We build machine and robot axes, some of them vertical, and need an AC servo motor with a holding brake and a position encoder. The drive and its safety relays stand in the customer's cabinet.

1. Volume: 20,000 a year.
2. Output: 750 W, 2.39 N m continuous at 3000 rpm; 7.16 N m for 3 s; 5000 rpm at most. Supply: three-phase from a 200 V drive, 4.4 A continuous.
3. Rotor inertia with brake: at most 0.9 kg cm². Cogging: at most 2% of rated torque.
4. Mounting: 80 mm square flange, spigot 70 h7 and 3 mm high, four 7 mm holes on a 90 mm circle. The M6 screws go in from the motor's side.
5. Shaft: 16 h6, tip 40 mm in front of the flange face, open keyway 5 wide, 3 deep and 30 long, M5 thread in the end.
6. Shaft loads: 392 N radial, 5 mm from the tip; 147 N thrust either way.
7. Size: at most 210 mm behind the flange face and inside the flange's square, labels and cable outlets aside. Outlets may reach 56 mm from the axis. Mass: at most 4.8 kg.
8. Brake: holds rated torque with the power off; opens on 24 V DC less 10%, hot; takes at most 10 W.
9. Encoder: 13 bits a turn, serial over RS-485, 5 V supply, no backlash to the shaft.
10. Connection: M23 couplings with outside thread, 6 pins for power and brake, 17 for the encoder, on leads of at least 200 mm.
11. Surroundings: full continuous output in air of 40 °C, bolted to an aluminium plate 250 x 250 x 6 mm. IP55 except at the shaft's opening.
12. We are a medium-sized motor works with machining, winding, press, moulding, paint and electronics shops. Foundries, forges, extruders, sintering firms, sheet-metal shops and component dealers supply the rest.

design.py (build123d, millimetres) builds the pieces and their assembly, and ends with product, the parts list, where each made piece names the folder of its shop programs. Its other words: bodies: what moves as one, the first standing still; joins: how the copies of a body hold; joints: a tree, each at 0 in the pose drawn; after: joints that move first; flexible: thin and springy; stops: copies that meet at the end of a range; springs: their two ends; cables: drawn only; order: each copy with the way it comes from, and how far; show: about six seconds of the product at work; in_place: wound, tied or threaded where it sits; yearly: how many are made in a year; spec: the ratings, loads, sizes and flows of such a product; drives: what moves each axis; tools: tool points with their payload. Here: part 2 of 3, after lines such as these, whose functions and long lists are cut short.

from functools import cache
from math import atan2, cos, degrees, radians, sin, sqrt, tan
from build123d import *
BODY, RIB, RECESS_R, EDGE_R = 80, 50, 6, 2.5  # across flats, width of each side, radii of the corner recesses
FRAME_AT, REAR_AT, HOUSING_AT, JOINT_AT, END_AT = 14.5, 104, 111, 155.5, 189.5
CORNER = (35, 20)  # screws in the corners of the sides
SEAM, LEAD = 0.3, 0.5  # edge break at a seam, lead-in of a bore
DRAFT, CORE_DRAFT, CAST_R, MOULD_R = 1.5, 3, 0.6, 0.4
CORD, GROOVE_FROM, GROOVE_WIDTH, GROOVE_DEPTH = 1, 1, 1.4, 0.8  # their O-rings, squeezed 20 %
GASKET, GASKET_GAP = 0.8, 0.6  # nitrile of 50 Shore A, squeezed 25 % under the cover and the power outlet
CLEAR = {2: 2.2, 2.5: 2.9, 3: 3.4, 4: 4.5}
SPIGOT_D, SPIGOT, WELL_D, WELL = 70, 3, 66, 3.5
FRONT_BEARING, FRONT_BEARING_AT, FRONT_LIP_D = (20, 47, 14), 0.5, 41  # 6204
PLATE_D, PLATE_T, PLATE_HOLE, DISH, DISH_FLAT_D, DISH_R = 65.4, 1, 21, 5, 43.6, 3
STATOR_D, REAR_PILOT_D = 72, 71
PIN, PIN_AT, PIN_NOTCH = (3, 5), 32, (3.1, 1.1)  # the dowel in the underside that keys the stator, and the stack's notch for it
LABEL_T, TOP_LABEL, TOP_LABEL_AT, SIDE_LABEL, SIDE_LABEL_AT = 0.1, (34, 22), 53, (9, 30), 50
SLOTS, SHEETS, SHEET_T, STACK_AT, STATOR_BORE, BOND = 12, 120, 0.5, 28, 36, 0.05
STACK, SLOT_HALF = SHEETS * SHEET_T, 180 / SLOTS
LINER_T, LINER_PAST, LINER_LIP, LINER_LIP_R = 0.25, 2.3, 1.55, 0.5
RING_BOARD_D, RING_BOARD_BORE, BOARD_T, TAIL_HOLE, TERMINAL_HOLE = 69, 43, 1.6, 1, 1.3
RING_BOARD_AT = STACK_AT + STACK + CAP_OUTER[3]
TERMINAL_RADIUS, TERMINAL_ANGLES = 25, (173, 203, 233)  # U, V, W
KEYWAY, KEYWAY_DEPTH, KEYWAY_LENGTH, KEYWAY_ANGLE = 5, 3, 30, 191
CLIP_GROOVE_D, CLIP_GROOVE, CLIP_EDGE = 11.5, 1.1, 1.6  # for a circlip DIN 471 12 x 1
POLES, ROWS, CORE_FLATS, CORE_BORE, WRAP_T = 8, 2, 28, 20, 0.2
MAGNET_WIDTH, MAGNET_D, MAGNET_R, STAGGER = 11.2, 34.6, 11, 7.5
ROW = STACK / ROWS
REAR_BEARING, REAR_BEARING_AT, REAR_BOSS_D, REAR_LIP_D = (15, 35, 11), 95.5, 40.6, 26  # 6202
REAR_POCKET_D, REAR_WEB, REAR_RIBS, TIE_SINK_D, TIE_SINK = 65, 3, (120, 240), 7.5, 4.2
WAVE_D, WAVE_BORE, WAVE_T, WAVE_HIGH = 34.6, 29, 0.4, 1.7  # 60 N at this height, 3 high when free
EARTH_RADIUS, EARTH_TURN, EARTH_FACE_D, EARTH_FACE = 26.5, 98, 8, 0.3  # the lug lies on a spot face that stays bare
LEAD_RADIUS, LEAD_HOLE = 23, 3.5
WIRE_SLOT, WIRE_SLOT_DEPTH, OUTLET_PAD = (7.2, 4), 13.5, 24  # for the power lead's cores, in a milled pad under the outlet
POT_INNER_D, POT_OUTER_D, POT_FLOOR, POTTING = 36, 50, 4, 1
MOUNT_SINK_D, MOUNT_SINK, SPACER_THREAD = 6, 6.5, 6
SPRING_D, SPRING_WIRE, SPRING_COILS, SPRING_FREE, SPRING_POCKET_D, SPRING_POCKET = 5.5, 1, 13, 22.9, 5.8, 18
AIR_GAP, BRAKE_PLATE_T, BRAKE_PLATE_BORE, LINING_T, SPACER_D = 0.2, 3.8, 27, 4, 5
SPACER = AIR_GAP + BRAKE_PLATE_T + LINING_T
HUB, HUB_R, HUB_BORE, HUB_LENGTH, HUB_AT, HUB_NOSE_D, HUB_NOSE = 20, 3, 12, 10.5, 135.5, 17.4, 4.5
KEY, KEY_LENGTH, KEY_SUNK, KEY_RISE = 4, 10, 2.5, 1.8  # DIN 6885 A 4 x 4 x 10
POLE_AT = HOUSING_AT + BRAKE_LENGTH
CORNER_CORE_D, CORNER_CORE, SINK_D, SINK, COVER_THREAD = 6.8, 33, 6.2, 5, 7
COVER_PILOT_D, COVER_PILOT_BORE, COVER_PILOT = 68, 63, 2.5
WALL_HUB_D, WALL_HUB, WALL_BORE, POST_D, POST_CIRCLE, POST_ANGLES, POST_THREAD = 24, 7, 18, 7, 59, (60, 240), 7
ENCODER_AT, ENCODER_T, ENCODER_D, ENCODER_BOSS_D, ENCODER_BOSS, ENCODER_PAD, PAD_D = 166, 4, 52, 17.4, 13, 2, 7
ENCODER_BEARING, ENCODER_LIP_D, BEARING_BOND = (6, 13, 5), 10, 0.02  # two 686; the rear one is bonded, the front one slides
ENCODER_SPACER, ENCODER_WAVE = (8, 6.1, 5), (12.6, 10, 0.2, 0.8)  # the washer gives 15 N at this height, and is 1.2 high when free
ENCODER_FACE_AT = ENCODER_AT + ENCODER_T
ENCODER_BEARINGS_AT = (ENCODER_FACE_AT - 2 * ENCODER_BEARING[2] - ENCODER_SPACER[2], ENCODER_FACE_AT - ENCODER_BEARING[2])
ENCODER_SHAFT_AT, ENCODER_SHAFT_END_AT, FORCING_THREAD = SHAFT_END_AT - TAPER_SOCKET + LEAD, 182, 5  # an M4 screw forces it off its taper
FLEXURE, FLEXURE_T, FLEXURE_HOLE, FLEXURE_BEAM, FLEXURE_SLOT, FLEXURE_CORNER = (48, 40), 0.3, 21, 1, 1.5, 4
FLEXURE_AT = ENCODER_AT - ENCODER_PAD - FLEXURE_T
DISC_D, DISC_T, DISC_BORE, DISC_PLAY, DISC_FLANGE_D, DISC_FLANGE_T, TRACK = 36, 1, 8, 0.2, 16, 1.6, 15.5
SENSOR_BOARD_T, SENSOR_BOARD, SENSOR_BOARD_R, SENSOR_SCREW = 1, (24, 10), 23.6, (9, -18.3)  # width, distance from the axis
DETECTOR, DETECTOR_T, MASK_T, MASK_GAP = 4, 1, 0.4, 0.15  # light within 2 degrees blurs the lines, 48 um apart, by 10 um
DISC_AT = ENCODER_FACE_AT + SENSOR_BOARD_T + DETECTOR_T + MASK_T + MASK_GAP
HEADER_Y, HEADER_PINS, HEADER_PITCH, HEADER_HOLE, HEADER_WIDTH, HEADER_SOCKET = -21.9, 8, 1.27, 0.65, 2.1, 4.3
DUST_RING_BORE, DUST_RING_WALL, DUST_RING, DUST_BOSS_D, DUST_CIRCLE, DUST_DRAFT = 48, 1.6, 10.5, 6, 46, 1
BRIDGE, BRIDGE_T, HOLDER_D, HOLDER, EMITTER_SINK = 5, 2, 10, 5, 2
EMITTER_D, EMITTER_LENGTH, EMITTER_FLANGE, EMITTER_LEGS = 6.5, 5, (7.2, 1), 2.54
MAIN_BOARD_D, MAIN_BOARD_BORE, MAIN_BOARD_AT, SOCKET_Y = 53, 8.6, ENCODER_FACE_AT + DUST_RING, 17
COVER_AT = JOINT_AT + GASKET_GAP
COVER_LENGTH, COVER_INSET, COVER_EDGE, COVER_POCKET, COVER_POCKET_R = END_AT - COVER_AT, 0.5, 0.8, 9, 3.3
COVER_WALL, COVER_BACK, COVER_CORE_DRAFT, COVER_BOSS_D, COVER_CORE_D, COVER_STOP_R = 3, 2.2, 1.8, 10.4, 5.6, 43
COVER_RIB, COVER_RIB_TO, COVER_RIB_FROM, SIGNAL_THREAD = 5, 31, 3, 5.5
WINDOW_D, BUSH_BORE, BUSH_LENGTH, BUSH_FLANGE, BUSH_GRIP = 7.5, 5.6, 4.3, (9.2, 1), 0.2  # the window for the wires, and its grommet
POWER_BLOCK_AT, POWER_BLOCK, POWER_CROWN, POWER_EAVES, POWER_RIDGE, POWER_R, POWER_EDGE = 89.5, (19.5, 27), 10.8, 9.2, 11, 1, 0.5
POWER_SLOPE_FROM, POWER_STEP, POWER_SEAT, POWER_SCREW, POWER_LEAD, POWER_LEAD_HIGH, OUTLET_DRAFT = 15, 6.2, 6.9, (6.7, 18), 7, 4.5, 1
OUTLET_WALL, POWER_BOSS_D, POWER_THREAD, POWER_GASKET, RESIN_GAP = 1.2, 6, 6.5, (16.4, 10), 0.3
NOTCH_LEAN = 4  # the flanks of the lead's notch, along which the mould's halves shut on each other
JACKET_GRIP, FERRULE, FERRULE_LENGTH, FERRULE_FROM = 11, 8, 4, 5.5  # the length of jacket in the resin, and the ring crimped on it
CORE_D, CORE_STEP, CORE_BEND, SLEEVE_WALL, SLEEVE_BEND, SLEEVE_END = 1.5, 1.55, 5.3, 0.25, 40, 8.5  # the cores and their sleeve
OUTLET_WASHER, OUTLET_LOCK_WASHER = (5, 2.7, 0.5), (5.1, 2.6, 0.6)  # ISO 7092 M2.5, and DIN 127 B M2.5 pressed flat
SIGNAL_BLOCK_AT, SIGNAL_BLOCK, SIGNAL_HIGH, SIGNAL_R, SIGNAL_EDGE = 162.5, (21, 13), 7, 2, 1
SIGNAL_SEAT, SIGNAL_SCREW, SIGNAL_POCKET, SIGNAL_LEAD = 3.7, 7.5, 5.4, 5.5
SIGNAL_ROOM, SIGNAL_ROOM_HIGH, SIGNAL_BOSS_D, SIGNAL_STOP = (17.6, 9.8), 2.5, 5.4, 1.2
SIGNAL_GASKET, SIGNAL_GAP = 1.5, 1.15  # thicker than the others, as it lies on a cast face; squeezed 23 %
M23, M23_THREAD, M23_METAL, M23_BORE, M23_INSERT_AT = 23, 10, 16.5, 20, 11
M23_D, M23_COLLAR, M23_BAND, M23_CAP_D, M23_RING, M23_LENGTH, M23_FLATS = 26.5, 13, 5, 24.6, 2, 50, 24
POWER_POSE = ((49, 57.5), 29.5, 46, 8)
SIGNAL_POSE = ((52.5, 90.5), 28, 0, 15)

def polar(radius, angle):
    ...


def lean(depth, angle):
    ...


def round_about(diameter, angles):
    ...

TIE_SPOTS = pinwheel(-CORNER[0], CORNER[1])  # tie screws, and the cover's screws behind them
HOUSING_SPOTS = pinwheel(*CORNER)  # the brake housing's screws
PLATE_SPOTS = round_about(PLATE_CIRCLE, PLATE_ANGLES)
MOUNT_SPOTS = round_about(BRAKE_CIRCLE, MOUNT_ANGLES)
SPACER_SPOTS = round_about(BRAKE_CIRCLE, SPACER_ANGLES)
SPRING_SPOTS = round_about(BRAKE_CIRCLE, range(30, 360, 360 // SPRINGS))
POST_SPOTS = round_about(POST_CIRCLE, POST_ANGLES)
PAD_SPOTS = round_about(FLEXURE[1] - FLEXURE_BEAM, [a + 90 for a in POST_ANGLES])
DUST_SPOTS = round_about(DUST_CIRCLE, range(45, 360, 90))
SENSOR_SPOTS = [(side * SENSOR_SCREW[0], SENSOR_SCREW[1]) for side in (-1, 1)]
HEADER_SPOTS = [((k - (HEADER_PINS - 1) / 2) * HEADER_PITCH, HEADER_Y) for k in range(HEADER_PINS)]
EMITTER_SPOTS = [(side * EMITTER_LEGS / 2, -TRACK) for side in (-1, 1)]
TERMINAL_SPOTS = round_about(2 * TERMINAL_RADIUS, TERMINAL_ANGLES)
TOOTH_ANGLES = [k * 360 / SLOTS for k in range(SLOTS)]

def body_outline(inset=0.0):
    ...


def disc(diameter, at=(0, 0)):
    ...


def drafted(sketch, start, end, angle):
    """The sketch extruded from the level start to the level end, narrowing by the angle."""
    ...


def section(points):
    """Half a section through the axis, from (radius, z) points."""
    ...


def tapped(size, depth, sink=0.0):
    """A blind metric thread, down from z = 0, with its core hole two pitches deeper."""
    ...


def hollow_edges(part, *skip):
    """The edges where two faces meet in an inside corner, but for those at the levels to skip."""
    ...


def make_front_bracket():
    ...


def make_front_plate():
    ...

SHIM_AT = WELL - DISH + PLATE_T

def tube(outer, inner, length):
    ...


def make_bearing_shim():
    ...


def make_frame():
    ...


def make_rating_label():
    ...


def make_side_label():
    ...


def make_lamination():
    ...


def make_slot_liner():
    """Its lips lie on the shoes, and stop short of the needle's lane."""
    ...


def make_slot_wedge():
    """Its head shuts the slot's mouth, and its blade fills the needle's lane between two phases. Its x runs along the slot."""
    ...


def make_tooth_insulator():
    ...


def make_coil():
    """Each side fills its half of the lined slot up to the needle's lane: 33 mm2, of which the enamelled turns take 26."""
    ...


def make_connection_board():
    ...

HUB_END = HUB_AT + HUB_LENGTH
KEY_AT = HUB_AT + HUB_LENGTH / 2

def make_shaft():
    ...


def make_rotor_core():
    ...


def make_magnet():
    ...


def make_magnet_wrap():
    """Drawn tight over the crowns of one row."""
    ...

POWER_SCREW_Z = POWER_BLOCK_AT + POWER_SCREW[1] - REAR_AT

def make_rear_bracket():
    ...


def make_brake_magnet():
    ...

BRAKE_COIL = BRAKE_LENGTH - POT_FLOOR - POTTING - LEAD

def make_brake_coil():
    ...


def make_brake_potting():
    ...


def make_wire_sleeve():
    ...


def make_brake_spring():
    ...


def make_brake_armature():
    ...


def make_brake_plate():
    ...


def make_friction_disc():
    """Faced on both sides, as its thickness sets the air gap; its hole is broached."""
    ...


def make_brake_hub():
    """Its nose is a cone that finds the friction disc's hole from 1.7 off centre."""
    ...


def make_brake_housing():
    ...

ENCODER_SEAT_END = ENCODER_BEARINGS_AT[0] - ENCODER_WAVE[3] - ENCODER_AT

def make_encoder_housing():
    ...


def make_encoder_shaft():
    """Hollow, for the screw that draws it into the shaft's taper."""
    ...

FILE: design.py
def make_encoder_flexure():
    """Each edge is a beam with an eye at its middle, two for the posts and two for the encoder: stiff about the axis, soft along and across it."""
    length, width = FLEXURE
    behind = FLEXURE_BEAM + FLEXURE_SLOT / 2
    pads = [(0, side * (width - FLEXURE_BEAM) / 2) for side in (-1, 1)]
    with BuildPart() as flexure:
        with BuildSketch():
            with BuildSketch(mode=Mode.PRIVATE) as middle:
                Rectangle(length, width - 2 * FLEXURE_BEAM - FLEXURE_SLOT)
            RectangleRounded(length, width, 2)
            SlotCenterToCenter(POST_CIRCLE, POST_D)
            with GridLocations(length - 2 * behind, 1, 2, 1):
                SlotOverall(width - 2 * FLEXURE_CORNER, FLEXURE_SLOT, rotation=90, mode=Mode.SUBTRACT)
            with GridLocations(1, width - 2 * behind, 1, 2):
                SlotOverall(length - 2 * FLEXURE_CORNER, FLEXURE_SLOT, mode=Mode.SUBTRACT)
            for spot in pads:
                add(disc(PAD_D + 2 * FLEXURE_SLOT, spot) & middle.sketch, mode=Mode.SUBTRACT)
                add(disc(PAD_D, spot))
        extrude(amount=FLEXURE_T)
        fillet(hollow_edges(flexure.part), LEAD)
        Hole(FLEXURE_HOLE / 2)
        with Locations(*pads, *round_about(POST_CIRCLE, (0, 180))):
            Hole(CLEAR[3] / 2)
    return flexure.part


def make_code_disc():
    return tube(DISC_D, DISC_BORE, DISC_T)


def make_detector_board():
    with BuildPart() as board:
        with BuildSketch():
            Circle(SENSOR_BOARD_R)
            with Locations((0, -SENSOR_BOARD[1])):
                Rectangle(SENSOR_BOARD[0], BODY, align=(Align.CENTER, Align.MAX), mode=Mode.INTERSECT)
        extrude(amount=SENSOR_BOARD_T)
        with Locations(*SENSOR_SPOTS):
            Hole(CLEAR[2] / 2)
        with Locations(*HEADER_SPOTS):
            Hole(HEADER_HOLE / 2)
    return board.part


def make_main_board():
    with BuildPart() as board:
        with BuildSketch():
            Circle(MAIN_BOARD_D / 2)
            Circle(MAIN_BOARD_BORE / 2, mode=Mode.SUBTRACT)
        extrude(amount=BOARD_T)
        for spots, diameter in ((DUST_SPOTS, 2.7), (HEADER_SPOTS, HEADER_HOLE), (EMITTER_SPOTS, 0.9)):
            with Locations(*spots):
                Hole(diameter / 2)
    return board.part


def make_dust_ring():
    """Closes the room between housing and main board; its bridge holds the emitter over the disc's track."""
    with BuildPart() as ring:
        add(drafted(disc(DUST_RING_BORE + 2 * DUST_RING_WALL), DUST_RING, 0, DUST_DRAFT))
        add(drafted(disc(DUST_RING_BORE + 2 * lean(DUST_RING, DUST_DRAFT)), 0, DUST_RING, DUST_DRAFT), mode=Mode.SUBTRACT)
        with BuildSketch(mode=Mode.PRIVATE) as bridge, Locations((0, -TRACK)):
            SlotCenterToCenter(2 * DUST_SPOTS[0][0], BRIDGE)
        add(drafted(bridge.sketch, DUST_RING, DUST_RING - BRIDGE_T, DUST_DRAFT))
        add(drafted(disc(HOLDER_D, (0, -TRACK)), DUST_RING, DUST_RING - HOLDER, DUST_DRAFT))
        for spot in DUST_SPOTS:
            add(drafted(disc(DUST_BOSS_D, spot), DUST_RING, 0, DUST_DRAFT))
            add(drafted(disc(CLEAR[2.5] + 0.2, spot), 0, DUST_RING, DUST_DRAFT), mode=Mode.SUBTRACT)
        with Locations((0, -TRACK, DUST_RING)):
            CounterBoreHole(EMITTER_D / 2 + BOND, EMITTER_FLANGE[0] / 2 + 2 * BOND, EMITTER_SINK)
        fillet(hollow_edges(ring.part, DUST_RING - BRIDGE_T), MOULD_R)
    return ring.part


# Encoder cover
SIGNAL_Z = SIGNAL_BLOCK_AT - COVER_AT
SIGNAL_FACE = Plane((0, BODY / 2 - COVER_INSET - lean(SIGNAL_Z, DRAFT), SIGNAL_Z), x_dir=(-1, 0, 0), z_dir=(0, *polar(1, DRAFT)))
COVER_SEAT = COVER_LENGTH - COVER_POCKET


@cache
def encoder_cover_casting():
    with BuildPart() as casting:
        add(drafted(body_outline(COVER_INSET), 0, COVER_LENGTH, DRAFT))
        fillet(casting.faces().sort_by(Axis.Z)[-1].edges(), COVER_EDGE)
        with BuildSketch(mode=Mode.PRIVATE) as pockets:
            reach = BODY / 4
            for turn in range(0, 360, 90):
                with Locations(Rot(0, 0, turn)), Locations((COVER_POCKET_R - CORNER[0] + LEAD, CORNER[1] - COVER_POCKET_R - LEAD)):
                    RectangleRounded(reach, reach, COVER_POCKET_R + LEAD, align=(Align.MAX, Align.MIN))
        add(drafted(pockets.sketch, COVER_LENGTH, COVER_SEAT, CORE_DRAFT), mode=Mode.SUBTRACT)
        add(cover_room(), mode=Mode.SUBTRACT)
        with BuildSketch(mode=Mode.PRIVATE) as stops:  # they land on the housing, outside the gasket
            add(body_outline(COVER_INSET + LEAD))
            Circle(COVER_STOP_R, mode=Mode.SUBTRACT)
            with Locations(*TIE_SPOTS, *HOUSING_SPOTS):
                Circle(COVER_CORE_D / 2 + SEAM, mode=Mode.SUBTRACT)
        add(drafted(stops.sketch, 0, -GASKET_GAP, CORE_DRAFT))
        for spot in TIE_SPOTS + HOUSING_SPOTS:  # the bosses are cored
            add(drafted(disc(COVER_CORE_D, spot), 0, COVER_SEAT - COVER_WALL, 2), mode=Mode.SUBTRACT)
        fillet(hollow_edges(casting.part, 0), CAST_R)
    return casting.part


def cover_room():
    """The cover's hollow, less the bosses of its own screws, those that seal over the housing's, and the ribs for the outlet's"""
    depth = COVER_LENGTH - COVER_BACK
    with BuildPart() as room:
        add(drafted(body_outline(COVER_INSET + COVER_WALL), 0, depth, COVER_CORE_DRAFT))
        fillet(room.faces().sort_by(Axis.Z)[-1].edges(), 1)
        grow = 2 * lean(depth, COVER_CORE_DRAFT)
        for spot in TIE_SPOTS + HOUSING_SPOTS:
            add(drafted(disc(COVER_BOSS_D + grow, spot), depth, 0, COVER_CORE_DRAFT), mode=Mode.SUBTRACT)
        for side in (-1, 1):
            with BuildSketch(mode=Mode.PRIVATE) as rib:
                SlotCenterPoint((side * SIGNAL_SCREW, BODY / 2), (side * SIGNAL_SCREW, COVER_RIB_TO + COVER_RIB / 2), COVER_RIB + grow)
            add(drafted(rib.sketch, depth, COVER_RIB_FROM, COVER_CORE_DRAFT), mode=Mode.SUBTRACT)
    return room.part


def make_encoder_cover():
    with BuildPart() as cover:
        add(encoder_cover_casting())
        with Locations(*TIE_SPOTS):
            Hole(CLEAR[3] / 2)
        with Locations(SIGNAL_FACE):
            Hole(WINDOW_D / 2, COVER_WALL + 2)
            with Locations((-SIGNAL_SCREW, 0), (SIGNAL_SCREW, 0)):
                add(tapped(2.5, SIGNAL_THREAD), mode=Mode.SUBTRACT)
    return cover.part


def make_cover_gasket():
    with BuildPart() as gasket:
        with BuildSketch():
            add(body_outline(COVER_INSET))
            Circle(COVER_STOP_R - LEAD, mode=Mode.INTERSECT)
            Circle(COVER_PILOT_D / 2 + 0.2, mode=Mode.SUBTRACT)
            for x, y in TIE_SPOTS:
                SlotCenterPoint((1.2 * x, 1.2 * y), (x, y), CLEAR[3], mode=Mode.SUBTRACT)
        extrude(amount=GASKET)
    return gasket.part


# Cable outlets; z is up from the face that they stand on, y rearward
POWER_SPOTS = [(side * POWER_SCREW[0], POWER_SCREW[1]) for side in (-1, 1)]
SIGNAL_SPOTS = [(side * SIGNAL_SCREW, 0) for side in (-1, 1)]
CORE_AXIS = Axis((0, POWER_SCREW[1] - CORE_BEND, POWER_LEAD_HIGH - CORE_BEND), (1, 0, 0))  # the cores turn down round it


def gabled(inset):
    """The power outlet's body under its roof, or the hollow at inset inside it."""
    width, length = POWER_BLOCK
    fall = (POWER_CROWN - POWER_EAVES) / (width - POWER_RIDGE) * 2
    with BuildPart() as block:
        with BuildSketch(mode=Mode.PRIVATE) as foot, Locations((0, length / 2)):
            RectangleRounded(width - 2 * inset, length - 2 * inset, POWER_R)
        add(drafted(foot.sketch, 0, POWER_CROWN, OUTLET_DRAFT))
        top = POWER_CROWN - inset
        with BuildSketch(Plane.XZ):
            Polygon((-width, 0), (width, 0), (width, top - fall * (width - POWER_RIDGE / 2)), (POWER_RIDGE / 2, top),
                    (-POWER_RIDGE / 2, top), (-width, top - fall * (width - POWER_RIDGE / 2)), align=None)
        extrude(amount=-length, mode=Mode.INTERSECT)
        roof = block.faces().filter_by(lambda face: face.normal_at().Z > 0.5)
        fillet([edge for edge in roof.edges() if edge.length < length / 2 or abs(edge.center().X) > POWER_RIDGE / 2 + 1], POWER_EDGE)
        with BuildSketch(Plane.YZ):
            Polygon((POWER_SLOPE_FROM, top), (length, POWER_STEP + LEAD - inset), (length, 2 * top), (POWER_SLOPE_FROM, 2 * top), align=None)
        extrude(amount=width, both=True, mode=Mode.SUBTRACT)
        near = (POWER_SCREW[0] - 3 - inset, POWER_SLOPE_FROM - inset)
        for side in (-1, 1):  # the steps that the screws stand in
            with BuildSketch(mode=Mode.PRIVATE) as step, Locations((side * (near[0] + length / 2), near[1] + length / 2)):
                RectangleRounded(length, length, 1 + inset)
            add(drafted(step.sketch, POWER_CROWN, POWER_STEP - inset, OUTLET_DRAFT), mode=Mode.SUBTRACT)
        if not inset:
            fillet([edge for edge in hollow_edges(block.part) if abs(edge.center().Z - POWER_STEP) < 0.01], MOULD_R)
            for spot in POWER_SPOTS:
                add(drafted(disc(OUTLET_WASHER[0], spot), POWER_STEP, POWER_SEAT, OUTLET_DRAFT))
    return block.part


def lead_notch():
    """An arch over the power lead, with leaning flanks that run into it at a tangent."""
    radius = POWER_LEAD / 2 + RESIN_GAP
    across, up = polar(radius, NOTCH_LEAN)
    spring = POWER_LEAD_HIGH + up
    with BuildSketch(Plane.XZ) as notch:
        with Locations((0, POWER_LEAD_HIGH)):
            Circle(radius)
        Trapezoid(2 * (across + lean(spring, NOTCH_LEAN)), spring, 90 - NOTCH_LEAN, align=(Align.CENTER, Align.MIN))
    return notch.sketch


def power_outlet_room():
    """The hollow with the lead's notch, less the screw bosses, which stop short of the foot to take the gasket"""
    with BuildPart() as room:
        add(gabled(OUTLET_WALL))
        for spot in POWER_SPOTS:
            add(drafted(disc(POWER_BOSS_D, spot), POWER_STEP, GASKET_GAP, OUTLET_DRAFT), mode=Mode.SUBTRACT)
        extrude(lead_notch(), 2 * OUTLET_WALL, both=True)
    return room.part


def make_power_outlet():
    """Its rim stands hard on the body, and its seal lies between its two screws."""
    with BuildPart() as outlet:
        add(gabled(0))
        add(power_outlet_room(), mode=Mode.SUBTRACT)
        for spot in POWER_SPOTS:
            add(drafted(disc(CLEAR[2.5], spot), GASKET_GAP, POWER_SEAT, OUTLET_DRAFT), mode=Mode.SUBTRACT)
    return outlet.part


def core_way(outline, bend):
    """An outline led up from the sleeve's end, and so far round the cores' bend."""
    start = Pos(0, POWER_SCREW[1], CORE_AXIS.position.Z) * outline
    with BuildPart() as way:
        extrude(start, SLEEVE_END + CORE_AXIS.position.Z, dir=(0, 0, -1))
        revolve(start, CORE_AXIS, bend)
    return way.part


def sleeve_outline(inset=0.0):
    with BuildSketch() as outline:
        SlotOverall(*[size - 2 * (inset + 2 * BOND) for size in WIRE_SLOT])
    return outline.sketch


def make_power_sleeve():
    """Lines the rear bracket's slot, and is cast in with the cores"""
    with BuildPart() as sleeve:
        add(core_way(sleeve_outline(), SLEEVE_BEND))
        add(core_way(sleeve_outline(SLEEVE_WALL), SLEEVE_BEND), mode=Mode.SUBTRACT)
    return sleeve.part


def make_power_ferrule():
    """Crimped on the jacket, and wider than the outlet's notch"""
    with BuildPart() as ferrule:
        with BuildSketch(Plane.XZ.offset(-FERRULE_FROM)) as ring, Locations((0, POWER_LEAD_HIGH)):
            RegularPolygon(FERRULE / 2, 6, major_radius=False)
            fillet(ring.vertices(), 1)
            Circle(POWER_LEAD / 2, mode=Mode.SUBTRACT)
        extrude(amount=-FERRULE_LENGTH)
    return ferrule.part


def make_power_potting():
    """Fills the outlet round jacket, ferrule and cores; a lid shapes the gasket's seat as it sets. The six cores share one way"""
    with BuildSketch() as cores:
        RectangleRounded(2 * CORE_STEP + CORE_D + 2 * BOND, CORE_STEP + CORE_D + 2 * BOND, CORE_D / 2)
    with BuildPart() as resin:
        add(power_outlet_room())
        split(bisect_by=Plane.XZ.offset(-RESIN_GAP), keep=Keep.BOTTOM)
        with BuildSketch(), Locations((0, POWER_SCREW[1])):
            Rectangle(POWER_BLOCK[0], POWER_GASKET[1] + 2 * RESIN_GAP)
        extrude(amount=GASKET_GAP, mode=Mode.SUBTRACT)
        for outline, length in ((disc(POWER_LEAD), JACKET_GRIP), (cores.sketch, CORE_AXIS.position.Y)):
            with BuildSketch(Plane.XZ), Locations((0, POWER_LEAD_HIGH)):
                add(outline)
            extrude(amount=-length, mode=Mode.SUBTRACT)
        add([make_power_ferrule(), core_way(cores.sketch, 90), core_way(sleeve_outline(), SLEEVE_BEND)], mode=Mode.SUBTRACT)
    return resin.part


def encoder_outlet_room():
    """For the potting round the lead's end"""
    with BuildPart() as room:
        with BuildSketch(mode=Mode.PRIVATE) as foot:
            Rectangle(*SIGNAL_ROOM)
            with Locations(*SIGNAL_SPOTS):
                Circle(SIGNAL_BOSS_D / 2, mode=Mode.SUBTRACT)
            fillet(foot.vertices(), 0.6)
        add(drafted(foot.sketch, 0, SIGNAL_ROOM_HIGH, OUTLET_DRAFT))
        fillet(room.faces().sort_by(Axis.Z)[-1].edges(), MOULD_R)
        add(drafted(disc(SIGNAL_LEAD + 2 * RESIN_GAP), SIGNAL_ROOM_HIGH, SIGNAL_HIGH, OUTLET_DRAFT))
    return room.part


def make_encoder_outlet():
    with BuildPart() as outlet:
        with BuildSketch(mode=Mode.PRIVATE) as foot:
            RectangleRounded(*SIGNAL_BLOCK, SIGNAL_R)
        add(drafted(foot.sketch, 0, SIGNAL_HIGH, OUTLET_DRAFT))
        fillet(outlet.faces().sort_by(Axis.Z)[-1].edges(), SIGNAL_EDGE)
        for x, _ in SIGNAL_SPOTS:
            with BuildSketch(mode=Mode.PRIVATE) as pocket:
                SlotCenterPoint((2 * x, 0), (x, 0), SIGNAL_POCKET)
            add(drafted(pocket.sketch, SIGNAL_HIGH, SIGNAL_SEAT, OUTLET_DRAFT), mode=Mode.SUBTRACT)
            add(drafted(disc(CLEAR[2.5], (x, 0)), 0, SIGNAL_SEAT, OUTLET_DRAFT), mode=Mode.SUBTRACT)
        fillet(hollow_edges(outlet.part), MOULD_R)
        add(encoder_outlet_room(), mode=Mode.SUBTRACT)
        with BuildSketch(mode=Mode.PRIVATE) as stops, GridLocations(SIGNAL_BLOCK[0] - SIGNAL_STOP - RESIN_GAP, 1, 2, 1):
            Rectangle(SIGNAL_STOP, SIGNAL_BLOCK[1] - 2 * SIGNAL_R)
        add(drafted(stops.sketch, 0, -SIGNAL_GAP, CORE_DRAFT))
    return outlet.part


def make_encoder_potting():
    with BuildPart() as resin:
        add(encoder_outlet_room())
        Hole(SIGNAL_LEAD / 2)
    return resin.part


def make_power_gasket():
    with BuildPart() as gasket:
        with BuildSketch():
            RectangleRounded(*POWER_GASKET, 0.6)
            SlotOverall(*WIRE_SLOT, mode=Mode.SUBTRACT)
            for x, _ in POWER_SPOTS:
                SlotCenterPoint((2 * x, 0), (x, 0), CLEAR[2.5], mode=Mode.SUBTRACT)
        extrude(amount=GASKET)
    return gasket.part


def make_encoder_gasket():
    with BuildPart() as gasket:
        with BuildSketch():
            RectangleRounded(SIGNAL_BLOCK[0] - 2 * (SIGNAL_STOP + RESIN_GAP), SIGNAL_BLOCK[1], 0.6)
            Circle(BUSH_FLANGE[0] / 2, mode=Mode.SUBTRACT)
            for x, _ in SIGNAL_SPOTS:
                SlotCenterPoint((2 * x, 0), (x, 0), 3, mode=Mode.SUBTRACT)
        extrude(amount=SIGNAL_GASKET)
    return gasket.part


def make_grommet():
    r, flange = (WINDOW_D + BUSH_GRIP) / 2, BUSH_FLANGE[0] / 2
    with BuildPart() as grommet:
        revolve(section([(BUSH_BORE / 2, -BUSH_LENGTH), (r - SEAM, -BUSH_LENGTH), (r, LEAD - BUSH_LENGTH), (r, 0), (flange, 0), (flange, BUSH_FLANGE[1]),
                         (BUSH_BORE / 2, BUSH_FLANGE[1])]), Axis.Z)
    return grommet.part


# Bought parts
PAN_HEADS, CAP_HEADS = {2: (4, 1.6), 2.5: (5, 2.1), 3: (5.6, 2.4)}, {3: (5.5, 2.5), 4: (7, 3)}


def shank(size, length):
    return [(0, -length), (0.38 * size, -length), (size / 2, 0.12 * size - length), (size / 2, 0)]


def pan_screw(size, length):
    head, high = PAN_HEADS[size]
    with BuildPart() as screw:
        revolve(section([*shank(size, length), (head / 2, 0), (head / 2, high), (0, high)]), Axis.Z)
        fillet(screw.faces().sort_by(Axis.Z)[-1].edges(), 0.55 * high)
        for plane in (Plane.XZ, Plane.YZ):  # cross recess
            with BuildSketch(plane):
                Polygon((-0.3 * head, high), (-0.08 * head, 0.3 * high), (0.08 * head, 0.3 * high), (0.3 * head, high), align=None)
            extrude(amount=0.07 * head, both=True, mode=Mode.SUBTRACT)
    return screw.part


def cap_screw(size, length):
    head, key = CAP_HEADS[size]
    with BuildPart() as screw:
        revolve(section([*shank(size, length), (head / 2, 0), (head / 2, 0.9 * size), (head / 2 - 0.1 * size, size), (0, size)]), Axis.Z)
        with BuildSketch(Plane.XY.offset(size)):
            RegularPolygon(key / 2, 6, major_radius=False)
        extrude(amount=-0.55 * size, mode=Mode.SUBTRACT)
    return screw.part


def bearing_rings(bore, outer, width):
    """The inner ring, and the outer ring as one solid with balls, cage and seals"""
    split, ball = bore + 0.32 * (outer - bore), 0.28 * (outer - bore)
    rings = []
    for big, small, edge, play, mode in ((split, bore, 0, 0.02, Mode.SUBTRACT), (outer, split + 0.1, -1, 0, Mode.ADD)):
        with BuildPart() as ring:
            add(tube(big, small, width))
            chamfer(ring.edges().filter_by(GeomType.CIRCLE).group_by(SortBy.RADIUS)[edge], 0.3)
            with Locations((0, 0, width / 2)):  # the balls' track
                Torus((bore + outer) / 4, ball / 2 + play, mode=mode)
        rings.append(ring.part)
    return rings


def o_ring(bore):
    """Stretched into the groove of the pilot for that bore."""
    with BuildPart() as ring:
        Torus((bore - GROOVE_DEPTH) / 2, CORD / 2)
    return ring.part


def wave_edge(radius, wave):
    return Edge.make_spline([(*polar(radius, a), wave + wave * cos(radians(3 * a))) for a in range(0, 360, 10)], periodic=True)


def wave_washer(outer, bore, thickness, high):
    with BuildPart() as washer:
        edges = [wave_edge(d / 2, (high - thickness) / 2) for d in (bore, outer)]
        extrude(Face.make_surface_from_curves(*edges), amount=thickness, dir=(0, 0, 1))
    return washer.part


def make_wave_washer():
    return wave_washer(WAVE_D, WAVE_BORE, WAVE_T, WAVE_HIGH)


def make_encoder_wave_washer():
    return wave_washer(*ENCODER_WAVE)


def make_encoder_spacer():
    return tube(*ENCODER_SPACER)


def make_stator_pin():
    with BuildPart() as pin:
        Cylinder(PIN[0] / 2, PIN[1], align=(Align.CENTER, Align.CENTER, Align.MIN))
        chamfer(pin.edges().filter_by(GeomType.CIRCLE), SEAM)
    return pin.part

CLIP_T, CLIP_LUG, CLIP_BACK, CLIP_HOLE, CLIP_LUG_WIDTH, CLIP_GAP = 1, 3.3, 1.8, 1.7, 3.4, 3.3  # DIN 471 12 x 1
LOCK_WASHER = (6.2, 3.1, 0.8)  # DIN 127 B M3, pressed flat


def make_hub_circlip():
    inner, across = CLIP_GROOVE_D / 2, (CLIP_GAP + CLIP_LUG_WIDTH) / 2
    down = sqrt((inner + CLIP_LUG - CLIP_HOLE) ** 2 - across ** 2)
    with BuildPart() as ring:
        with BuildSketch() as flat:
            with Locations((0, 0.2 * CLIP_BACK)):
                Circle(inner + 0.8 * CLIP_BACK)
            with Locations((-across, -0.6 * inner), (across, -0.6 * inner)):
                Rectangle(CLIP_LUG_WIDTH, inner + CLIP_LUG, align=(Align.CENTER, Align.MAX))
            Circle(inner + CLIP_LUG, mode=Mode.INTERSECT)
            Circle(inner, mode=Mode.SUBTRACT)
            Rectangle(CLIP_GAP, inner + 2 * CLIP_LUG, align=(Align.CENTER, Align.MAX), mode=Mode.SUBTRACT)
            fillet(flat.vertices(), 0.15 * CLIP_BACK)
            with Locations((-across, -down), (across, -down)):
                Circle(CLIP_HOLE / 2, mode=Mode.SUBTRACT)
        extrude(amount=CLIP_T)
    return ring.part


def lock_washer(outer, bore, thickness):
    with BuildPart() as washer:
        add(tube(outer, bore, thickness))
        with Locations(Location((outer / 2, 0, thickness / 2), (30, 0, 0))):
            Box(outer * 0.6, 0.25, 4 * thickness, mode=Mode.SUBTRACT)
    return washer.part


def make_earth_washer():
    return lock_washer(*LOCK_WASHER)


def make_outlet_lock_washer():
    return lock_washer(*OUTLET_LOCK_WASHER)


def make_outlet_washer():
    return tube(*OUTLET_WASHER)


def make_hub_key():
    with BuildPart() as key:
        with BuildSketch():
            SlotOverall(KEY_LENGTH, KEY)
        extrude(amount=KEY)
        chamfer(key.edges().filter_by(Plane.XY), 0.2)
    return key.part


def make_brake_spacer():
    return tube(SPACER_D, 3.2, SPACER)


LUG_RING, LUG_T, LUG_NECK, LUG_BARREL, LUG_SLEEVE_D, LUG_SLEEVE = 5.7, 0.75, 5, 3.3, 4.3, 10


def make_earth_lug():
    with BuildPart() as lug:
        with BuildSketch():
            Circle(LUG_RING / 2)
            Rectangle(LUG_NECK - 0.2, 0.85 * LUG_BARREL, align=(Align.MIN, Align.CENTER))
            Circle(3.2 / 2, mode=Mode.SUBTRACT)
        extrude(amount=LUG_T)
        with BuildSketch(Plane.YZ.offset(LUG_NECK - 0.8)), Locations((0, LUG_BARREL / 2)):
            Circle(LUG_BARREL / 2)
            Circle(LUG_BARREL / 2 - LUG_T, mode=Mode.SUBTRACT)
        extrude(amount=4.8)
    return lug.part


def make_lug_sleeve():
    with BuildPart() as sleeve:
        with BuildSketch(Plane.YZ.offset(LUG_NECK)), Locations((0, LUG_BARREL / 2)):
            Circle(LUG_SLEEVE_D / 2)
            Circle(LUG_BARREL / 2 + 0.03, mode=Mode.SUBTRACT)
        extrude(amount=LUG_SLEEVE)
    return sleeve.part


SPLICE, SPLICE_WALL, SPLICE_RADIUS, SPLICE_TURN = (11, 4.4, 3), 0.5, 26.5, 24  # length, width and height as crimped


def make_brake_splice():
    """A closed-end splice that lies flat; its x runs from the mouth inward."""
    length, width, high = SPLICE
    with BuildPart() as splice:
        with BuildSketch(Plane.YZ), Locations((0, high / 2)):
            RectangleRounded(width, high, 1)
        extrude(amount=length)
        fillet(splice.faces().sort_by(Axis.X)[-1].edges(), 0.8)
        with BuildSketch(Plane.YZ), Locations((0, high / 2)):
            SlotOverall(width - 2 * SPLICE_WALL, high - 2 * SPLICE_WALL)
        extrude(amount=length - 2 * SPLICE_WALL, mode=Mode.SUBTRACT)
    return splice.part


def chip(size, thickness):
    with BuildPart() as block:
        Box(size, size, thickness, align=(Align.CENTER, Align.CENTER, Align.MIN))
    return block.part


def make_emitter():
    r, (flange, flange_t), dome = EMITTER_D / 2, EMITTER_FLANGE, 1.2
    with BuildPart() as led:
        with BuildSketch(Plane.XZ):
            with BuildLine():
                side = Polyline((0, EMITTER_LENGTH), (0, 0), (flange / 2, 0), (flange / 2, flange_t), (r, flange_t), (r, EMITTER_LENGTH - dome))
                TangentArc(side @ 0, side @ 1, tangent=(1, 0))  # the lens
            make_face()
        revolve(axis=Axis.Z)
        with BuildSketch(), GridLocations(EMITTER_LEGS, 1, 2, 1):
            Rectangle(0.5, 0.5)
        extrude(amount=-3.5)
    return led.part


def header_strip(high, tail):
    """A row of contacts that stands on a board, with its tails through it."""
    with BuildPart() as strip:
        with BuildSketch():
            Rectangle(HEADER_PINS * HEADER_PITCH, HEADER_WIDTH)
        extrude(amount=high)
        with BuildSketch(), GridLocations(HEADER_PITCH, 1, HEADER_PINS, 1):
            Rectangle(0.4, 0.4)
        extrude(amount=-tail - LEAD)
    return strip.part


def make_header():
    high = DUST_RING - SENSOR_BOARD_T - HEADER_SOCKET
    with BuildPart() as header:
        add(header_strip(high, SENSOR_BOARD_T))
        with BuildSketch(Plane.XY.offset(high)), GridLocations(HEADER_PITCH, 1, HEADER_PINS, 1):
            Rectangle(0.4, 0.4)
        extrude(amount=3)
    return header.part


def make_header_socket():
    with BuildPart() as socket:
        add(header_strip(HEADER_SOCKET, BOARD_T))
        with BuildSketch(Plane.XY.offset(HEADER_SOCKET)), GridLocations(HEADER_PITCH, 1, HEADER_PINS, 1):
            Rectangle(0.6, 0.6)
        extrude(amount=-3.8, mode=Mode.SUBTRACT)
    return socket.part


SOCKET, PLUG, PLUG_PITCH = (9.5, 4.1, 4.25), (7.5, 5.7, 3), 1.27  # five ways


def make_signal_socket():
    with BuildPart() as socket:
        Box(*SOCKET, align=(Align.CENTER, Align.CENTER, Align.MIN))
        with Locations((0, 1 - SOCKET[1] / 2, 0.6)):
            Box(PLUG[0] + 0.1, PLUG[1], PLUG[2] + 0.1, align=(Align.CENTER, Align.MIN, Align.MIN), mode=Mode.SUBTRACT)
            Box(2.1, PLUG[1], SOCKET[2], align=(Align.CENTER, Align.MIN, Align.MIN), mode=Mode.SUBTRACT)  # keyway
    return socket.part


def make_signal_plug():
    with BuildPart() as plug:
        with Locations((0, 1 - SOCKET[1] / 2, 0.65)):
            Box(*PLUG, align=(Align.CENTER, Align.MIN, Align.MIN))
            Box(2, PLUG[1], PLUG[2] + 0.6, align=(Align.CENTER, Align.MIN, Align.MIN))  # key
    return plug.part


def make_coupling_shell():
    """The coupling's metal end; its z runs from the mouth toward the lead."""
    r = M23 / 2
    thread = [(r - LEAD, 0), (r, LEAD), (r, M23_THREAD)]
    beads = [(r - 0.7, M23_THREAD + 0.3), (r - 0.7, M23_THREAD + 2.5), (r, M23_THREAD + 2.8), (r, M23_METAL - 2), (r - 0.5, M23_METAL - 1.8),
             (r - 0.5, M23_METAL - 1), (r, M23_METAL - 0.8), (r, M23_METAL)]
    bore, tail = M23_BORE / 2, M23_METAL + 8
    sleeve = [(bore, M23_METAL), (bore, tail - 3), (bore + 0.7, tail - 3), (bore + 0.7, tail), (bore - 1, tail)]
    seat = [(bore - 1, M23_METAL - 1), (bore, M23_METAL - 1), (bore, M23_INSERT_AT), (bore - LEAD, M23_INSERT_AT), (bore - LEAD, M23_THREAD), (bore, M23_THREAD)]
    with BuildPart() as shell:
        revolve(section([(bore, 0), *thread, *beads, *sleeve, *seat]), Axis.Z)
    return shell.part


def coupling_body(lead):
    r, seam, cap, ring = M23_D / 2, M23_METAL + M23_COLLAR, M23_CAP_D / 2, M23_LENGTH - M23_RING
    with BuildPart() as body:
        revolve(section([(lead / 2, M23_METAL), (r - LEAD, M23_METAL), (r, M23_METAL + LEAD), (r, seam - SEAM), (r - SEAM, seam), (r, seam + SEAM),
                         (r, seam + M23_BAND), (r - LEAD, seam + M23_BAND + 1), (cap, ring - SEAM), (cap - LEAD, ring), (cap - LEAD, M23_LENGTH),
                         (lead / 2, M23_LENGTH)]), Axis.Z)
        fillet(body.faces().sort_by(Axis.Z)[-1].outer_wire().edges(), 1)
        for start, length, flats in ((M23_METAL, M23_COLLAR, M23_FLATS), (M23_LENGTH - 7, 7, M23_FLATS - 2)):  # spanner flats
            with BuildSketch(Plane.XY.offset(start)):
                Rectangle(2 * M23_D, M23_D)
                Rectangle(flats, 2 * M23_D, mode=Mode.SUBTRACT)
            extrude(amount=length, mode=Mode.SUBTRACT)
        add(make_coupling_shell(), mode=Mode.SUBTRACT)
    return body.part


def coupling_insert(rings, pin):
    with BuildPart() as insert:
        with BuildSketch(Plane.XY.offset(M23_INSERT_AT)):
            Circle(M23_BORE / 2)
        extrude(amount=M23_METAL - M23_INSERT_AT)
        add(make_coupling_shell(), mode=Mode.SUBTRACT)
        with BuildSketch(Plane.XY.offset(M23_INSERT_AT)):
            for radius, count in rings:
                with PolarLocations(radius, count):
                    Circle(pin / 2)
        extrude(amount=3 - M23_INSERT_AT)
    return insert.part


# Places
MOTOR = Location(Plane((0, 0, BODY / 2), x_dir=(-1, 0, 0), z_dir=(0, 1, 0)))
OVER = Rot(0, 180, 0)


def at(station, spot=(0, 0), turn=0):
    return MOTOR * Pos(*spot, station) * Rot(0, 0, turn)


def on_shaft(station, turn=0):
    return at(station, turn=KEYWAY_ANGLE + turn)


def coupling_place(height, tip, heading, rise, roll):
    return Pos(*tip, height) * Rot(0, 0, -heading) * Rot(rise - 90, 0, 0) * Rot(0, 0, roll)


POWER_BASE = Pos(0, POWER_BLOCK_AT, BODY)
SIGNAL_BASE = at(COVER_AT) * Location(SIGNAL_FACE)
POWER_COUPLING = coupling_place((M23 / 2 - LEAD) * cos(radians(POWER_POSE[2])), *POWER_POSE)
SIGNAL_COUPLING = coupling_place(M23_D / 2, *SIGNAL_POSE)
LUG = at(REAR_AT + EARTH_FACE, (EARTH_RADIUS, 0), EARTH_TURN) * Rot(180, 0, 0)
POCKET_AT = HOUSING_AT - REAR_WEB
SPLICES = [at(POCKET_AT, turn=90 - side * (90 - SPLICE_TURN)) * Pos(SPLICE_RADIUS, side * SPLICE[0] / 2) * Rot(0, 0, -side * 90) * Rot(180, 0, 0) for side in (1, -1)]
SCREW_SEATS = [*[POWER_BASE * Pos(*spot, POWER_SEAT) for spot in POWER_SPOTS], *[SIGNAL_BASE * Pos(*spot, SIGNAL_GAP + SIGNAL_SEAT) for spot in SIGNAL_SPOTS]]
ON_WASHERS = Pos(0, 0, OUTLET_WASHER[2] + OUTLET_LOCK_WASHER[2])
GROOVE_MIDDLE = GROOVE_FROM + GROOVE_WIDTH / 2
ARMATURE_AT = POLE_AT + AIR_GAP
FIXED_AT = POLE_AT + SPACER
SENSOR_AT = ENCODER_FACE_AT + SENSOR_BOARD_T
MAIN_TOP_AT = MAIN_BOARD_AT + BOARD_T

if __name__ == "__main__":
    lamination, liner, insulator, coil = make_lamination(), make_slot_liner(), make_tooth_insulator(), make_coil()
    wedge, core, magnet, wrap = make_slot_wedge(), make_rotor_core(), make_magnet(), make_magnet_wrap()
    spring, spacer, splice = make_brake_spring(), make_brake_spacer(), make_brake_splice()
    front_inner, front_outer = bearing_rings(*FRONT_BEARING)
    rear_inner, rear_outer = bearing_rings(*REAR_BEARING)
    encoder_inner, encoder_outer = bearing_rings(*ENCODER_BEARING)
    rear_ring, shell, washer, lock = o_ring(REAR_PILOT_D), make_coupling_shell(), make_outlet_washer(), make_outlet_lock_washer()
    plate_screw, tie_screw, mount_screw, housing_screw = pan_screw(3, 6), cap_screw(4, 100), cap_screw(3, 25), cap_screw(3, 45)
    brake_screw, sensor_screw, board_screw = pan_screw(3, 16), pan_screw(2, 4), pan_screw(2.5, 16)
    cover_screw, power_screw, signal_screw = pan_screw(3, 30), pan_screw(2.5, 12), pan_screw(2.5, 10)
    assembly = Compound(children=[
        at(FRAME_AT) * make_frame(),  # Frame-1
        at(PIN_AT, (0, -BODY / 2)) * Rot(-90, 0, 0) * make_stator_pin(),  # Stator pin-1
        at(0) * make_front_bracket(),  # Front bracket-1
        at(WELL) * make_front_plate(),  # Front plate-1
        at(SHIM_AT) * make_bearing_shim(),  # Bearing shim-1
        *[at(WELL - PLATE_T, spot, 30) * OVER * plate_screw for spot in PLATE_SPOTS],  # Plate screw
        at(FRONT_BEARING_AT) * front_outer,  # Front bearing outer ring-1
        at(FRONT_BEARING_AT) * front_inner,  # Front bearing inner ring-1
        at(FRAME_AT + GROOVE_MIDDLE) * o_ring(STATOR_D),  # Front O-ring-1
        *[at(STACK_AT + k * SHEET_T) * lamination for k in range(SHEETS)],  # Lamination
        *[at(STACK_AT - LINER_PAST, turn=a + SLOT_HALF) * liner for a in TOOTH_ANGLES],  # Slot liner
        *[at(STACK_AT, turn=a) * OVER * insulator for a in TOOTH_ANGLES],  # Tooth insulator
        *[at(STACK_AT + STACK, turn=a) * insulator for a in TOOTH_ANGLES],  # Tooth insulator
        *[at(STACK_AT, turn=a) * coil for a in TOOTH_ANGLES],  # Coil
        *[at(STACK_AT + STACK / 2, turn=a + SLOT_HALF) * Rot(0, 90, 0) * wedge for a in TOOTH_ANGLES],  # Slot wedge
        at(RING_BOARD_AT) * make_connection_board(),  # Connection board-1
        on_shaft(0) * make_shaft(),  # Shaft-1
        *[on_shaft(STACK_AT + k * ROW, k * STAGGER) * core for k in range(ROWS)],  # Rotor core
        *[on_shaft(STACK_AT + k * ROW, k * STAGGER + p * 360 / POLES) * magnet for k in range(ROWS) for p in range(POLES)],  # Magnet
        *[on_shaft(STACK_AT + k * ROW, k * STAGGER) * wrap for k in range(ROWS)],  # Magnet wrap
        at(REAR_AT) * make_rear_bracket(),  # Rear bracket-1
        *[at(station) * rear_ring for station in (REAR_AT - GROOVE_MIDDLE, HOUSING_AT + GROOVE_MIDDLE)],  # Rear O-ring
        at(REAR_BEARING_AT) * rear_outer,  # Rear bearing outer ring-1
        at(REAR_BEARING_AT) * rear_inner,  # Rear bearing inner ring-1
        at(REAR_BEARING_AT + REAR_BEARING[2]) * make_wave_washer(),  # Wave washer-1
        LUG * make_earth_lug(),  # Earth lug-1
        LUG * make_lug_sleeve(),  # Earth lug sleeve-1
        LUG * Pos(0, 0, LUG_T) * make_earth_washer(),  # Earth washer-1
        LUG * Pos(0, 0, LUG_T + LOCK_WASHER[2]) * plate_screw,  # Earth screw-1
        *[at(HOUSING_AT - TIE_SINK, spot) * tie_screw for spot in TIE_SPOTS],  # Tie screw
        at(HOUSING_AT) * make_brake_magnet(),  # Brake magnet-1
        at(HOUSING_AT + POT_FLOOR) * make_brake_coil(),  # Brake coil-1
        at(HOUSING_AT + POT_FLOOR + BRAKE_COIL) * make_brake_potting(),  # Brake potting-1
        at(POCKET_AT - LEAD, (0, LEAD_RADIUS)) * make_wire_sleeve(),  # Brake wire sleeve-1
        *[place * splice for place in SPLICES],  # Brake splice
        *[at(POLE_AT - SPRING_POCKET, spot) * spring for spot in SPRING_SPOTS],  # Brake spring
        at(ARMATURE_AT) * make_brake_armature(),  # Brake armature-1
        on_shaft(ARMATURE_AT + BRAKE_PLATE_T, 45) * make_friction_disc(),  # Friction disc-1
        *[at(POLE_AT, spot) * spacer for spot in SPACER_SPOTS],  # Brake spacer
        at(FIXED_AT) * make_brake_plate(),  # Brake plate-1
        *[at(FIXED_AT + BRAKE_PLATE_T, spot) * brake_screw for spot in SPACER_SPOTS],  # Brake plate screw
        *[at(POLE_AT - MOUNT_SINK, spot) * mount_screw for spot in MOUNT_SPOTS],  # Brake screw
        on_shaft(KEY_AT) * Pos(HUB_BORE / 2 - KEY_SUNK, 0, 0) * Rot(0, 90, 0) * make_hub_key(),  # Hub key-1
        on_shaft(HUB_AT) * make_brake_hub(),  # Brake hub-1
        on_shaft(HUB_END) * make_hub_circlip(),  # Hub circlip-1
        at(HOUSING_AT) * make_brake_housing(),  # Brake housing-1
        *[at(JOINT_AT - SINK, spot) * housing_screw for spot in HOUSING_SPOTS],  # Housing screw
        at(ENCODER_AT) * make_encoder_housing(),  # Encoder housing-1
        at(ENCODER_AT + ENCODER_SEAT_END) * make_encoder_wave_washer(),  # Encoder wave washer-1
        *[at(station) * encoder_outer for station in ENCODER_BEARINGS_AT],  # Encoder bearing outer ring
        *[at(station) * encoder_inner for station in ENCODER_BEARINGS_AT],  # Encoder bearing inner ring
        at(ENCODER_BEARINGS_AT[0] + ENCODER_BEARING[2]) * make_encoder_spacer(),  # Encoder spacer-1
        on_shaft(ENCODER_SHAFT_AT) * make_encoder_shaft(),  # Encoder shaft-1
        on_shaft(ENCODER_SHAFT_END_AT) * cap_screw(3, 40),  # Taper screw-1
        on_shaft(DISC_AT) * make_code_disc(),  # Code disc-1
        at(ENCODER_FACE_AT) * make_detector_board(),  # Detector board-1
        at(SENSOR_AT, (0, -TRACK)) * chip(DETECTOR, DETECTOR_T),  # Detector-1
        at(SENSOR_AT + DETECTOR_T, (0, -TRACK)) * chip(DETECTOR, MASK_T),  # Slit mask-1
        at(SENSOR_AT, (0, HEADER_Y)) * make_header(),  # Header-1
        *[at(SENSOR_AT, spot) * sensor_screw for spot in SENSOR_SPOTS],  # Detector screw
        at(ENCODER_FACE_AT) * make_dust_ring(),  # Dust ring-1
        at(MAIN_BOARD_AT - EMITTER_SINK + EMITTER_FLANGE[1], (0, -TRACK)) * OVER * make_emitter(),  # Emitter-1
        at(MAIN_BOARD_AT) * make_main_board(),  # Main board-1
        at(MAIN_BOARD_AT, (0, HEADER_Y)) * OVER * make_header_socket(),  # Header socket-1
        at(MAIN_TOP_AT, (0, SOCKET_Y)) * make_signal_socket(),  # Signal socket-1
        at(MAIN_TOP_AT, (0, SOCKET_Y)) * make_signal_plug(),  # Signal plug-1
        *[at(MAIN_TOP_AT, spot) * board_screw for spot in DUST_SPOTS],  # Board screw
        at(FLEXURE_AT, turn=POST_ANGLES[0]) * make_encoder_flexure(),  # Encoder flexure-1
        *[at(FLEXURE_AT, spot) * OVER * plate_screw for spot in PAD_SPOTS],  # Flexure screw
        *[at(FLEXURE_AT + FLEXURE_T, spot) * plate_screw for spot in POST_SPOTS],  # Encoder screw
        at(JOINT_AT + (GASKET_GAP - GASKET) / 2) * make_cover_gasket(),  # Cover gasket-1
        at(COVER_AT) * make_encoder_cover(),  # Encoder cover-1
        *[at(COVER_AT + COVER_SEAT, spot) * cover_screw for spot in TIE_SPOTS],  # Cover screw
        SIGNAL_BASE * make_grommet(),  # Grommet-1
        POWER_BASE * Pos(0, POWER_SCREW[1], (GASKET_GAP - GASKET) / 2) * make_power_gasket(),  # Power gasket-1
        POWER_BASE * make_power_outlet(),  # Power outlet-1
        POWER_BASE * make_power_ferrule(),  # Power ferrule-1
        POWER_BASE * make_power_sleeve(),  # Power sleeve-1
        POWER_BASE * make_power_potting(),  # Power potting-1
        *[seat * ON_WASHERS * power_screw for seat in SCREW_SEATS[:2]],  # Power outlet screw
        SIGNAL_BASE * Pos(0, 0, (SIGNAL_GAP - SIGNAL_GASKET) / 2) * make_encoder_gasket(),  # Encoder gasket-1
        SIGNAL_BASE * Pos(0, 0, SIGNAL_GAP) * make_encoder_outlet(),  # Encoder outlet-1
        SIGNAL_BASE * Pos(0, 0, SIGNAL_GAP) * make_encoder_potting(),  # Encoder potting-1
        *[seat * ON_WASHERS * signal_screw for seat in SCREW_SEATS[2:]],  # Encoder outlet screw
        *[seat * washer for seat in SCREW_SEATS],  # Outlet washer
        *[seat * Pos(0, 0, OUTLET_WASHER[2]) * lock for seat in SCREW_SEATS],  # Outlet lock washer
        Pos(0, TOP_LABEL_AT, BODY) * make_rating_label(),  # Rating label-1
        Location(Plane.YZ.offset(BODY / 2)) * Pos(SIDE_LABEL_AT, BODY / 2) * make_side_label(),  # Side label-1
        POWER_COUPLING * shell,  # Power coupling shell-1
        POWER_COUPLING * coupling_body(POWER_LEAD),  # Power coupling body-1
        POWER_COUPLING * coupling_insert([(5.5, 6)], 2),  # Power coupling insert-1
        SIGNAL_COUPLING * shell,  # Encoder coupling shell-1
        SIGNAL_COUPLING * coupling_body(SIGNAL_LEAD),  # Encoder coupling body-1
        SIGNAL_COUPLING * coupling_insert([(7, 11), (3.5, 5), (0, 1)], 1),  # Encoder coupling insert-1
    ])


def copies(name, count, first=1):
    return [f"{name}-{k}" for k in range(first, first + count)]


def point(station, x=0, y=0):
    return list(at(station, (x, y)).position)


def way(rearward, x=0, y=0):
    return list(Vector(-x, rearward, y).normalized())


def stop(station, x, y, heading):
    """A point of a wire inside the motor, with its heading as (rearward, x, y)."""
    return ["stator", point(station, x, y), way(*heading)]


def along(place, z, sign=1):
    here = (place * Pos(0, 0, z)).position
    return ["stator", list(here), list(((place * Pos(0, 0, z + sign)).position - here))]


def loop(points):
    """A lead that hangs free through these points."""
    return [["stator", list(b), list((Vector(c) - Vector(a)).normalized())] for a, b, c in zip(points, points[1:], points[2:])]


def made(name, material, finish):
    return {name: {"folder": name.lower().replace(" ", "_"), "material": material, "finish": finish}}


def bought(name, what, material, finish, grams, **more):
    return {name: {"bought": what, "material": material, "finish": finish, "grams": grams, **more}}


def put(names, side, travel):
    return {"put": [names] if isinstance(names, str) else names, "from": side, "travel": travel}


def outlet_screws(outlet, first, side):
    return [put(copies("Outlet washer", 2, first), side, 10), put(copies("Outlet lock washer", 2, first), side, 10), put(copies(f"{outlet} outlet screw", 2), side, 20)]


FRONT, BACK, UP, BELOW, RIGHT = [0, -1, 0], [0, 1, 0], [0, 0, 1], [0, 0, -1], [1, 0, 0]
SIGNAL_UP = along(SIGNAL_BASE, 0)[2]
SHEET_COPIES, COILS, MAGNETS = copies("Lamination", SHEETS), copies("Coil", SLOTS), copies("Magnet", POLES * ROWS)
LINERS, WEDGES, INSULATORS = copies("Slot liner", SLOTS), copies("Slot wedge", SLOTS), copies("Tooth insulator", 2 * SLOTS)
POWER_PLUG, SIGNAL_PLUG = "M23 power plug with outside thread, 6 pins, 630 V 20 A", "M23 signal plug with outside thread, 17 pins, 125 V 9 A"
LEAD_RESIN = "polyurethane cable potting resin, black"
LUG_NAME = "crimp ring terminal M3, nylon insulated, red, 0.5-1.5 mm2"
PAINT, RESIN = "#141416 paint", "#161618 plastic"

# The two leads, from the outlets to the couplings
POWER_Y, JACKET_END_AT = BODY / 2 + POWER_LEAD_HIGH, POWER_BLOCK_AT + JACKET_GRIP
POWER_LOOP = [(0, 89, 84), (-2, 71, 92), (-3, 53, 110), (-1, 51, 127), (8, 68, 140), (26, 94, 139), (49, 116, 122), (64, 119, 93), (70, 109, 65), (66, 89, 43)]
SIGNAL_LOOP = [(0, 163, 88), (0, 163, 101), (12, 168, 115), (46, 181, 116), (83, 189, 100), (107, 185, 69), (108, 171, 38), (94, 155, 20), (79, 137, 14)]
POWER_RUN = [stop(JACKET_END_AT, 0, POWER_Y, (-1,)), stop(POWER_BLOCK_AT - 1, 0, POWER_Y, (-1,)), *loop(POWER_LOOP),
             along(POWER_COUPLING, M23_LENGTH + 1, -1), along(POWER_COUPLING, M23_METAL, -1)]
SIGNAL_RUN = [along(SIGNAL_BASE, SIGNAL_GAP), along(SIGNAL_BASE, SIGNAL_GAP + SIGNAL_HIGH + 1.5), *loop(SIGNAL_LOOP),
              along(SIGNAL_COUPLING, M23_LENGTH + 1, -1), along(SIGNAL_COUPLING, M23_METAL, -1)]

# Their cores inside the motor
DOWN, REARWARD, FORWARD = (0, 0, -1), (1, 0, 0), (-1, 0, 0)
PHASE_AT = RING_BOARD_AT + BOARD_T + 3 * CORE_D  # the phase cores lie here, round the bearing's boss
PAIR, OVER_RIB_AT = 1.3, {1: REAR_AT - 0.2, -1: REAR_AT - 1.4}  # the brake's wires: their spacing, and where they cross the low and the high rib


def through_slot(x, row):
    """A core of the power lead turns down through the rear bracket's slot, in the front (-1) or rear (1) row."""
    aside, slot_at = row * CORE_STEP / 2, REAR_AT + POWER_SCREW_Z
    return [stop(JACKET_END_AT, x, POWER_Y + aside, REARWARD), stop(slot_at - CORE_BEND, x, POWER_Y + aside, REARWARD),
            stop(slot_at + aside, x, POWER_Y - CORE_BEND, DOWN), stop(slot_at + aside, x, BODY / 2 - SLEEVE_END, DOWN)]


def round_boss(station, radius, angle, sense=1):
    return stop(station, *polar(radius, angle), (0, *polar(sense, angle + 90)))


def into_splice(side, aside):
    """A brake wire crosses the rib on one side of the slot and goes down into its splice."""
    place = SPLICES[side > 0] * Pos(0, side * aside, SPLICE[2] / 2) * Rot(0, 90, 0)
    return [round_boss(OVER_RIB_AT[side], SPLICE_RADIUS + aside, 90 + side * 32, side), along(place, 0), along(place, SPLICE[0] - 3)]


def brake_coil_wire(side):
    x, out_at = -side * PAIR / 2, POCKET_AT - LEAD
    bend = out_at - OVER_RIB_AT[side]
    return [stop(HOUSING_AT + POT_FLOOR, x, LEAD_RADIUS, FORWARD), stop(out_at, x, LEAD_RADIUS, FORWARD),
            stop(out_at - bend, x - side * bend, LEAD_RADIUS, (0, -side, 0)), *into_splice(side, -PAIR / 2)]


def phase_wire(k):
    lane, end = TERMINAL_RADIUS + 2 * k, TERMINAL_ANGLES[k]
    lanes = [round_boss(PHASE_AT, lane, angle) for angle in range(114 + 5 * k, end - 30, 35)]
    return [*through_slot((1 - k) * CORE_STEP, -1), *lanes, round_boss(PHASE_AT, TERMINAL_RADIUS, end - 10.5),
            stop(RING_BOARD_AT + BOARD_T, *TERMINAL_SPOTS[k], FORWARD)]


PHASE_WIRES = [phase_wire(k) for k in range(3)]
BRAKE_WIRES = [[*through_slot(x, 1), *into_splice(side, PAIR / 2)] for side, x in ((1, -CORE_STEP), (-1, 0))] + [brake_coil_wire(side) for side in (1, -1)]
LUG_WAY = LUG * Pos(0, 0, LUG_BARREL / 2) * Rot(0, 90, 0)
EARTH_WIRE = [*through_slot(CORE_STEP, 1), round_boss(REAR_AT - 2.5, 28.5, 58, -1), along(LUG_WAY, LUG_NECK + LUG_SLEEVE, -1), along(LUG_WAY, LUG_NECK + 2, -1)]
SIGNAL_WIRES = [[stop(SIGNAL_BLOCK_AT, 0.9 * k, BODY / 2 + 0.7, DOWN), stop(SIGNAL_BLOCK_AT, 0.9 * k, 36, DOWN), stop(SIGNAL_BLOCK_AT + 5, k, 31, REARWARD),
                 stop(MAIN_BOARD_AT - 1, PLUG_PITCH * k, 31, REARWARD), stop(MAIN_TOP_AT + 2.2, PLUG_PITCH * k, 26, DOWN),
                 stop(MAIN_TOP_AT + 2.2, PLUG_PITCH * k, SOCKET_Y + 1 - SOCKET[1] / 2 + PLUG[1], DOWN)] for k in range(2, -3, -1)]  # pins 1 to 5

product = {
    "name": "AC servo motor 750 W with holding brake",
    "yearly": 20000,
    "pieces": {
        **made("Frame", "aluminium 6063-T6", PAINT),
        "Front bracket": {"folder": "front_bracket", "material": "aluminium A380", "finish": "aluminium", "inside": PAINT},
        **made("Rear bracket", "aluminium A380", PAINT),
        **made("Brake housing", "aluminium A380", PAINT),
        **made("Encoder cover", "aluminium A380", PAINT),
        **made("Encoder housing", "aluminium A380", "aluminium"),
        **made("Front plate", "steel DC01", "blackened steel"),
        **made("Bearing shim", "steel DC01", "steel"),
        **made("Lamination", "electrical steel M400-50A", "steel"),
        "Slot liner": {"folder": "slot_liner", "material": "PET", "finish": "white plastic", "flexible": True},
        **made("Tooth insulator", "PBT-GF30 V0", "#e6dfc8 plastic"),
        **made("Slot wedge", "PBT-GF30 V0", "#e6dfc8 plastic"),
        **made("Connection board", "FR4", "green plastic"),
        **made("Shaft", "steel C45", "polished steel"),
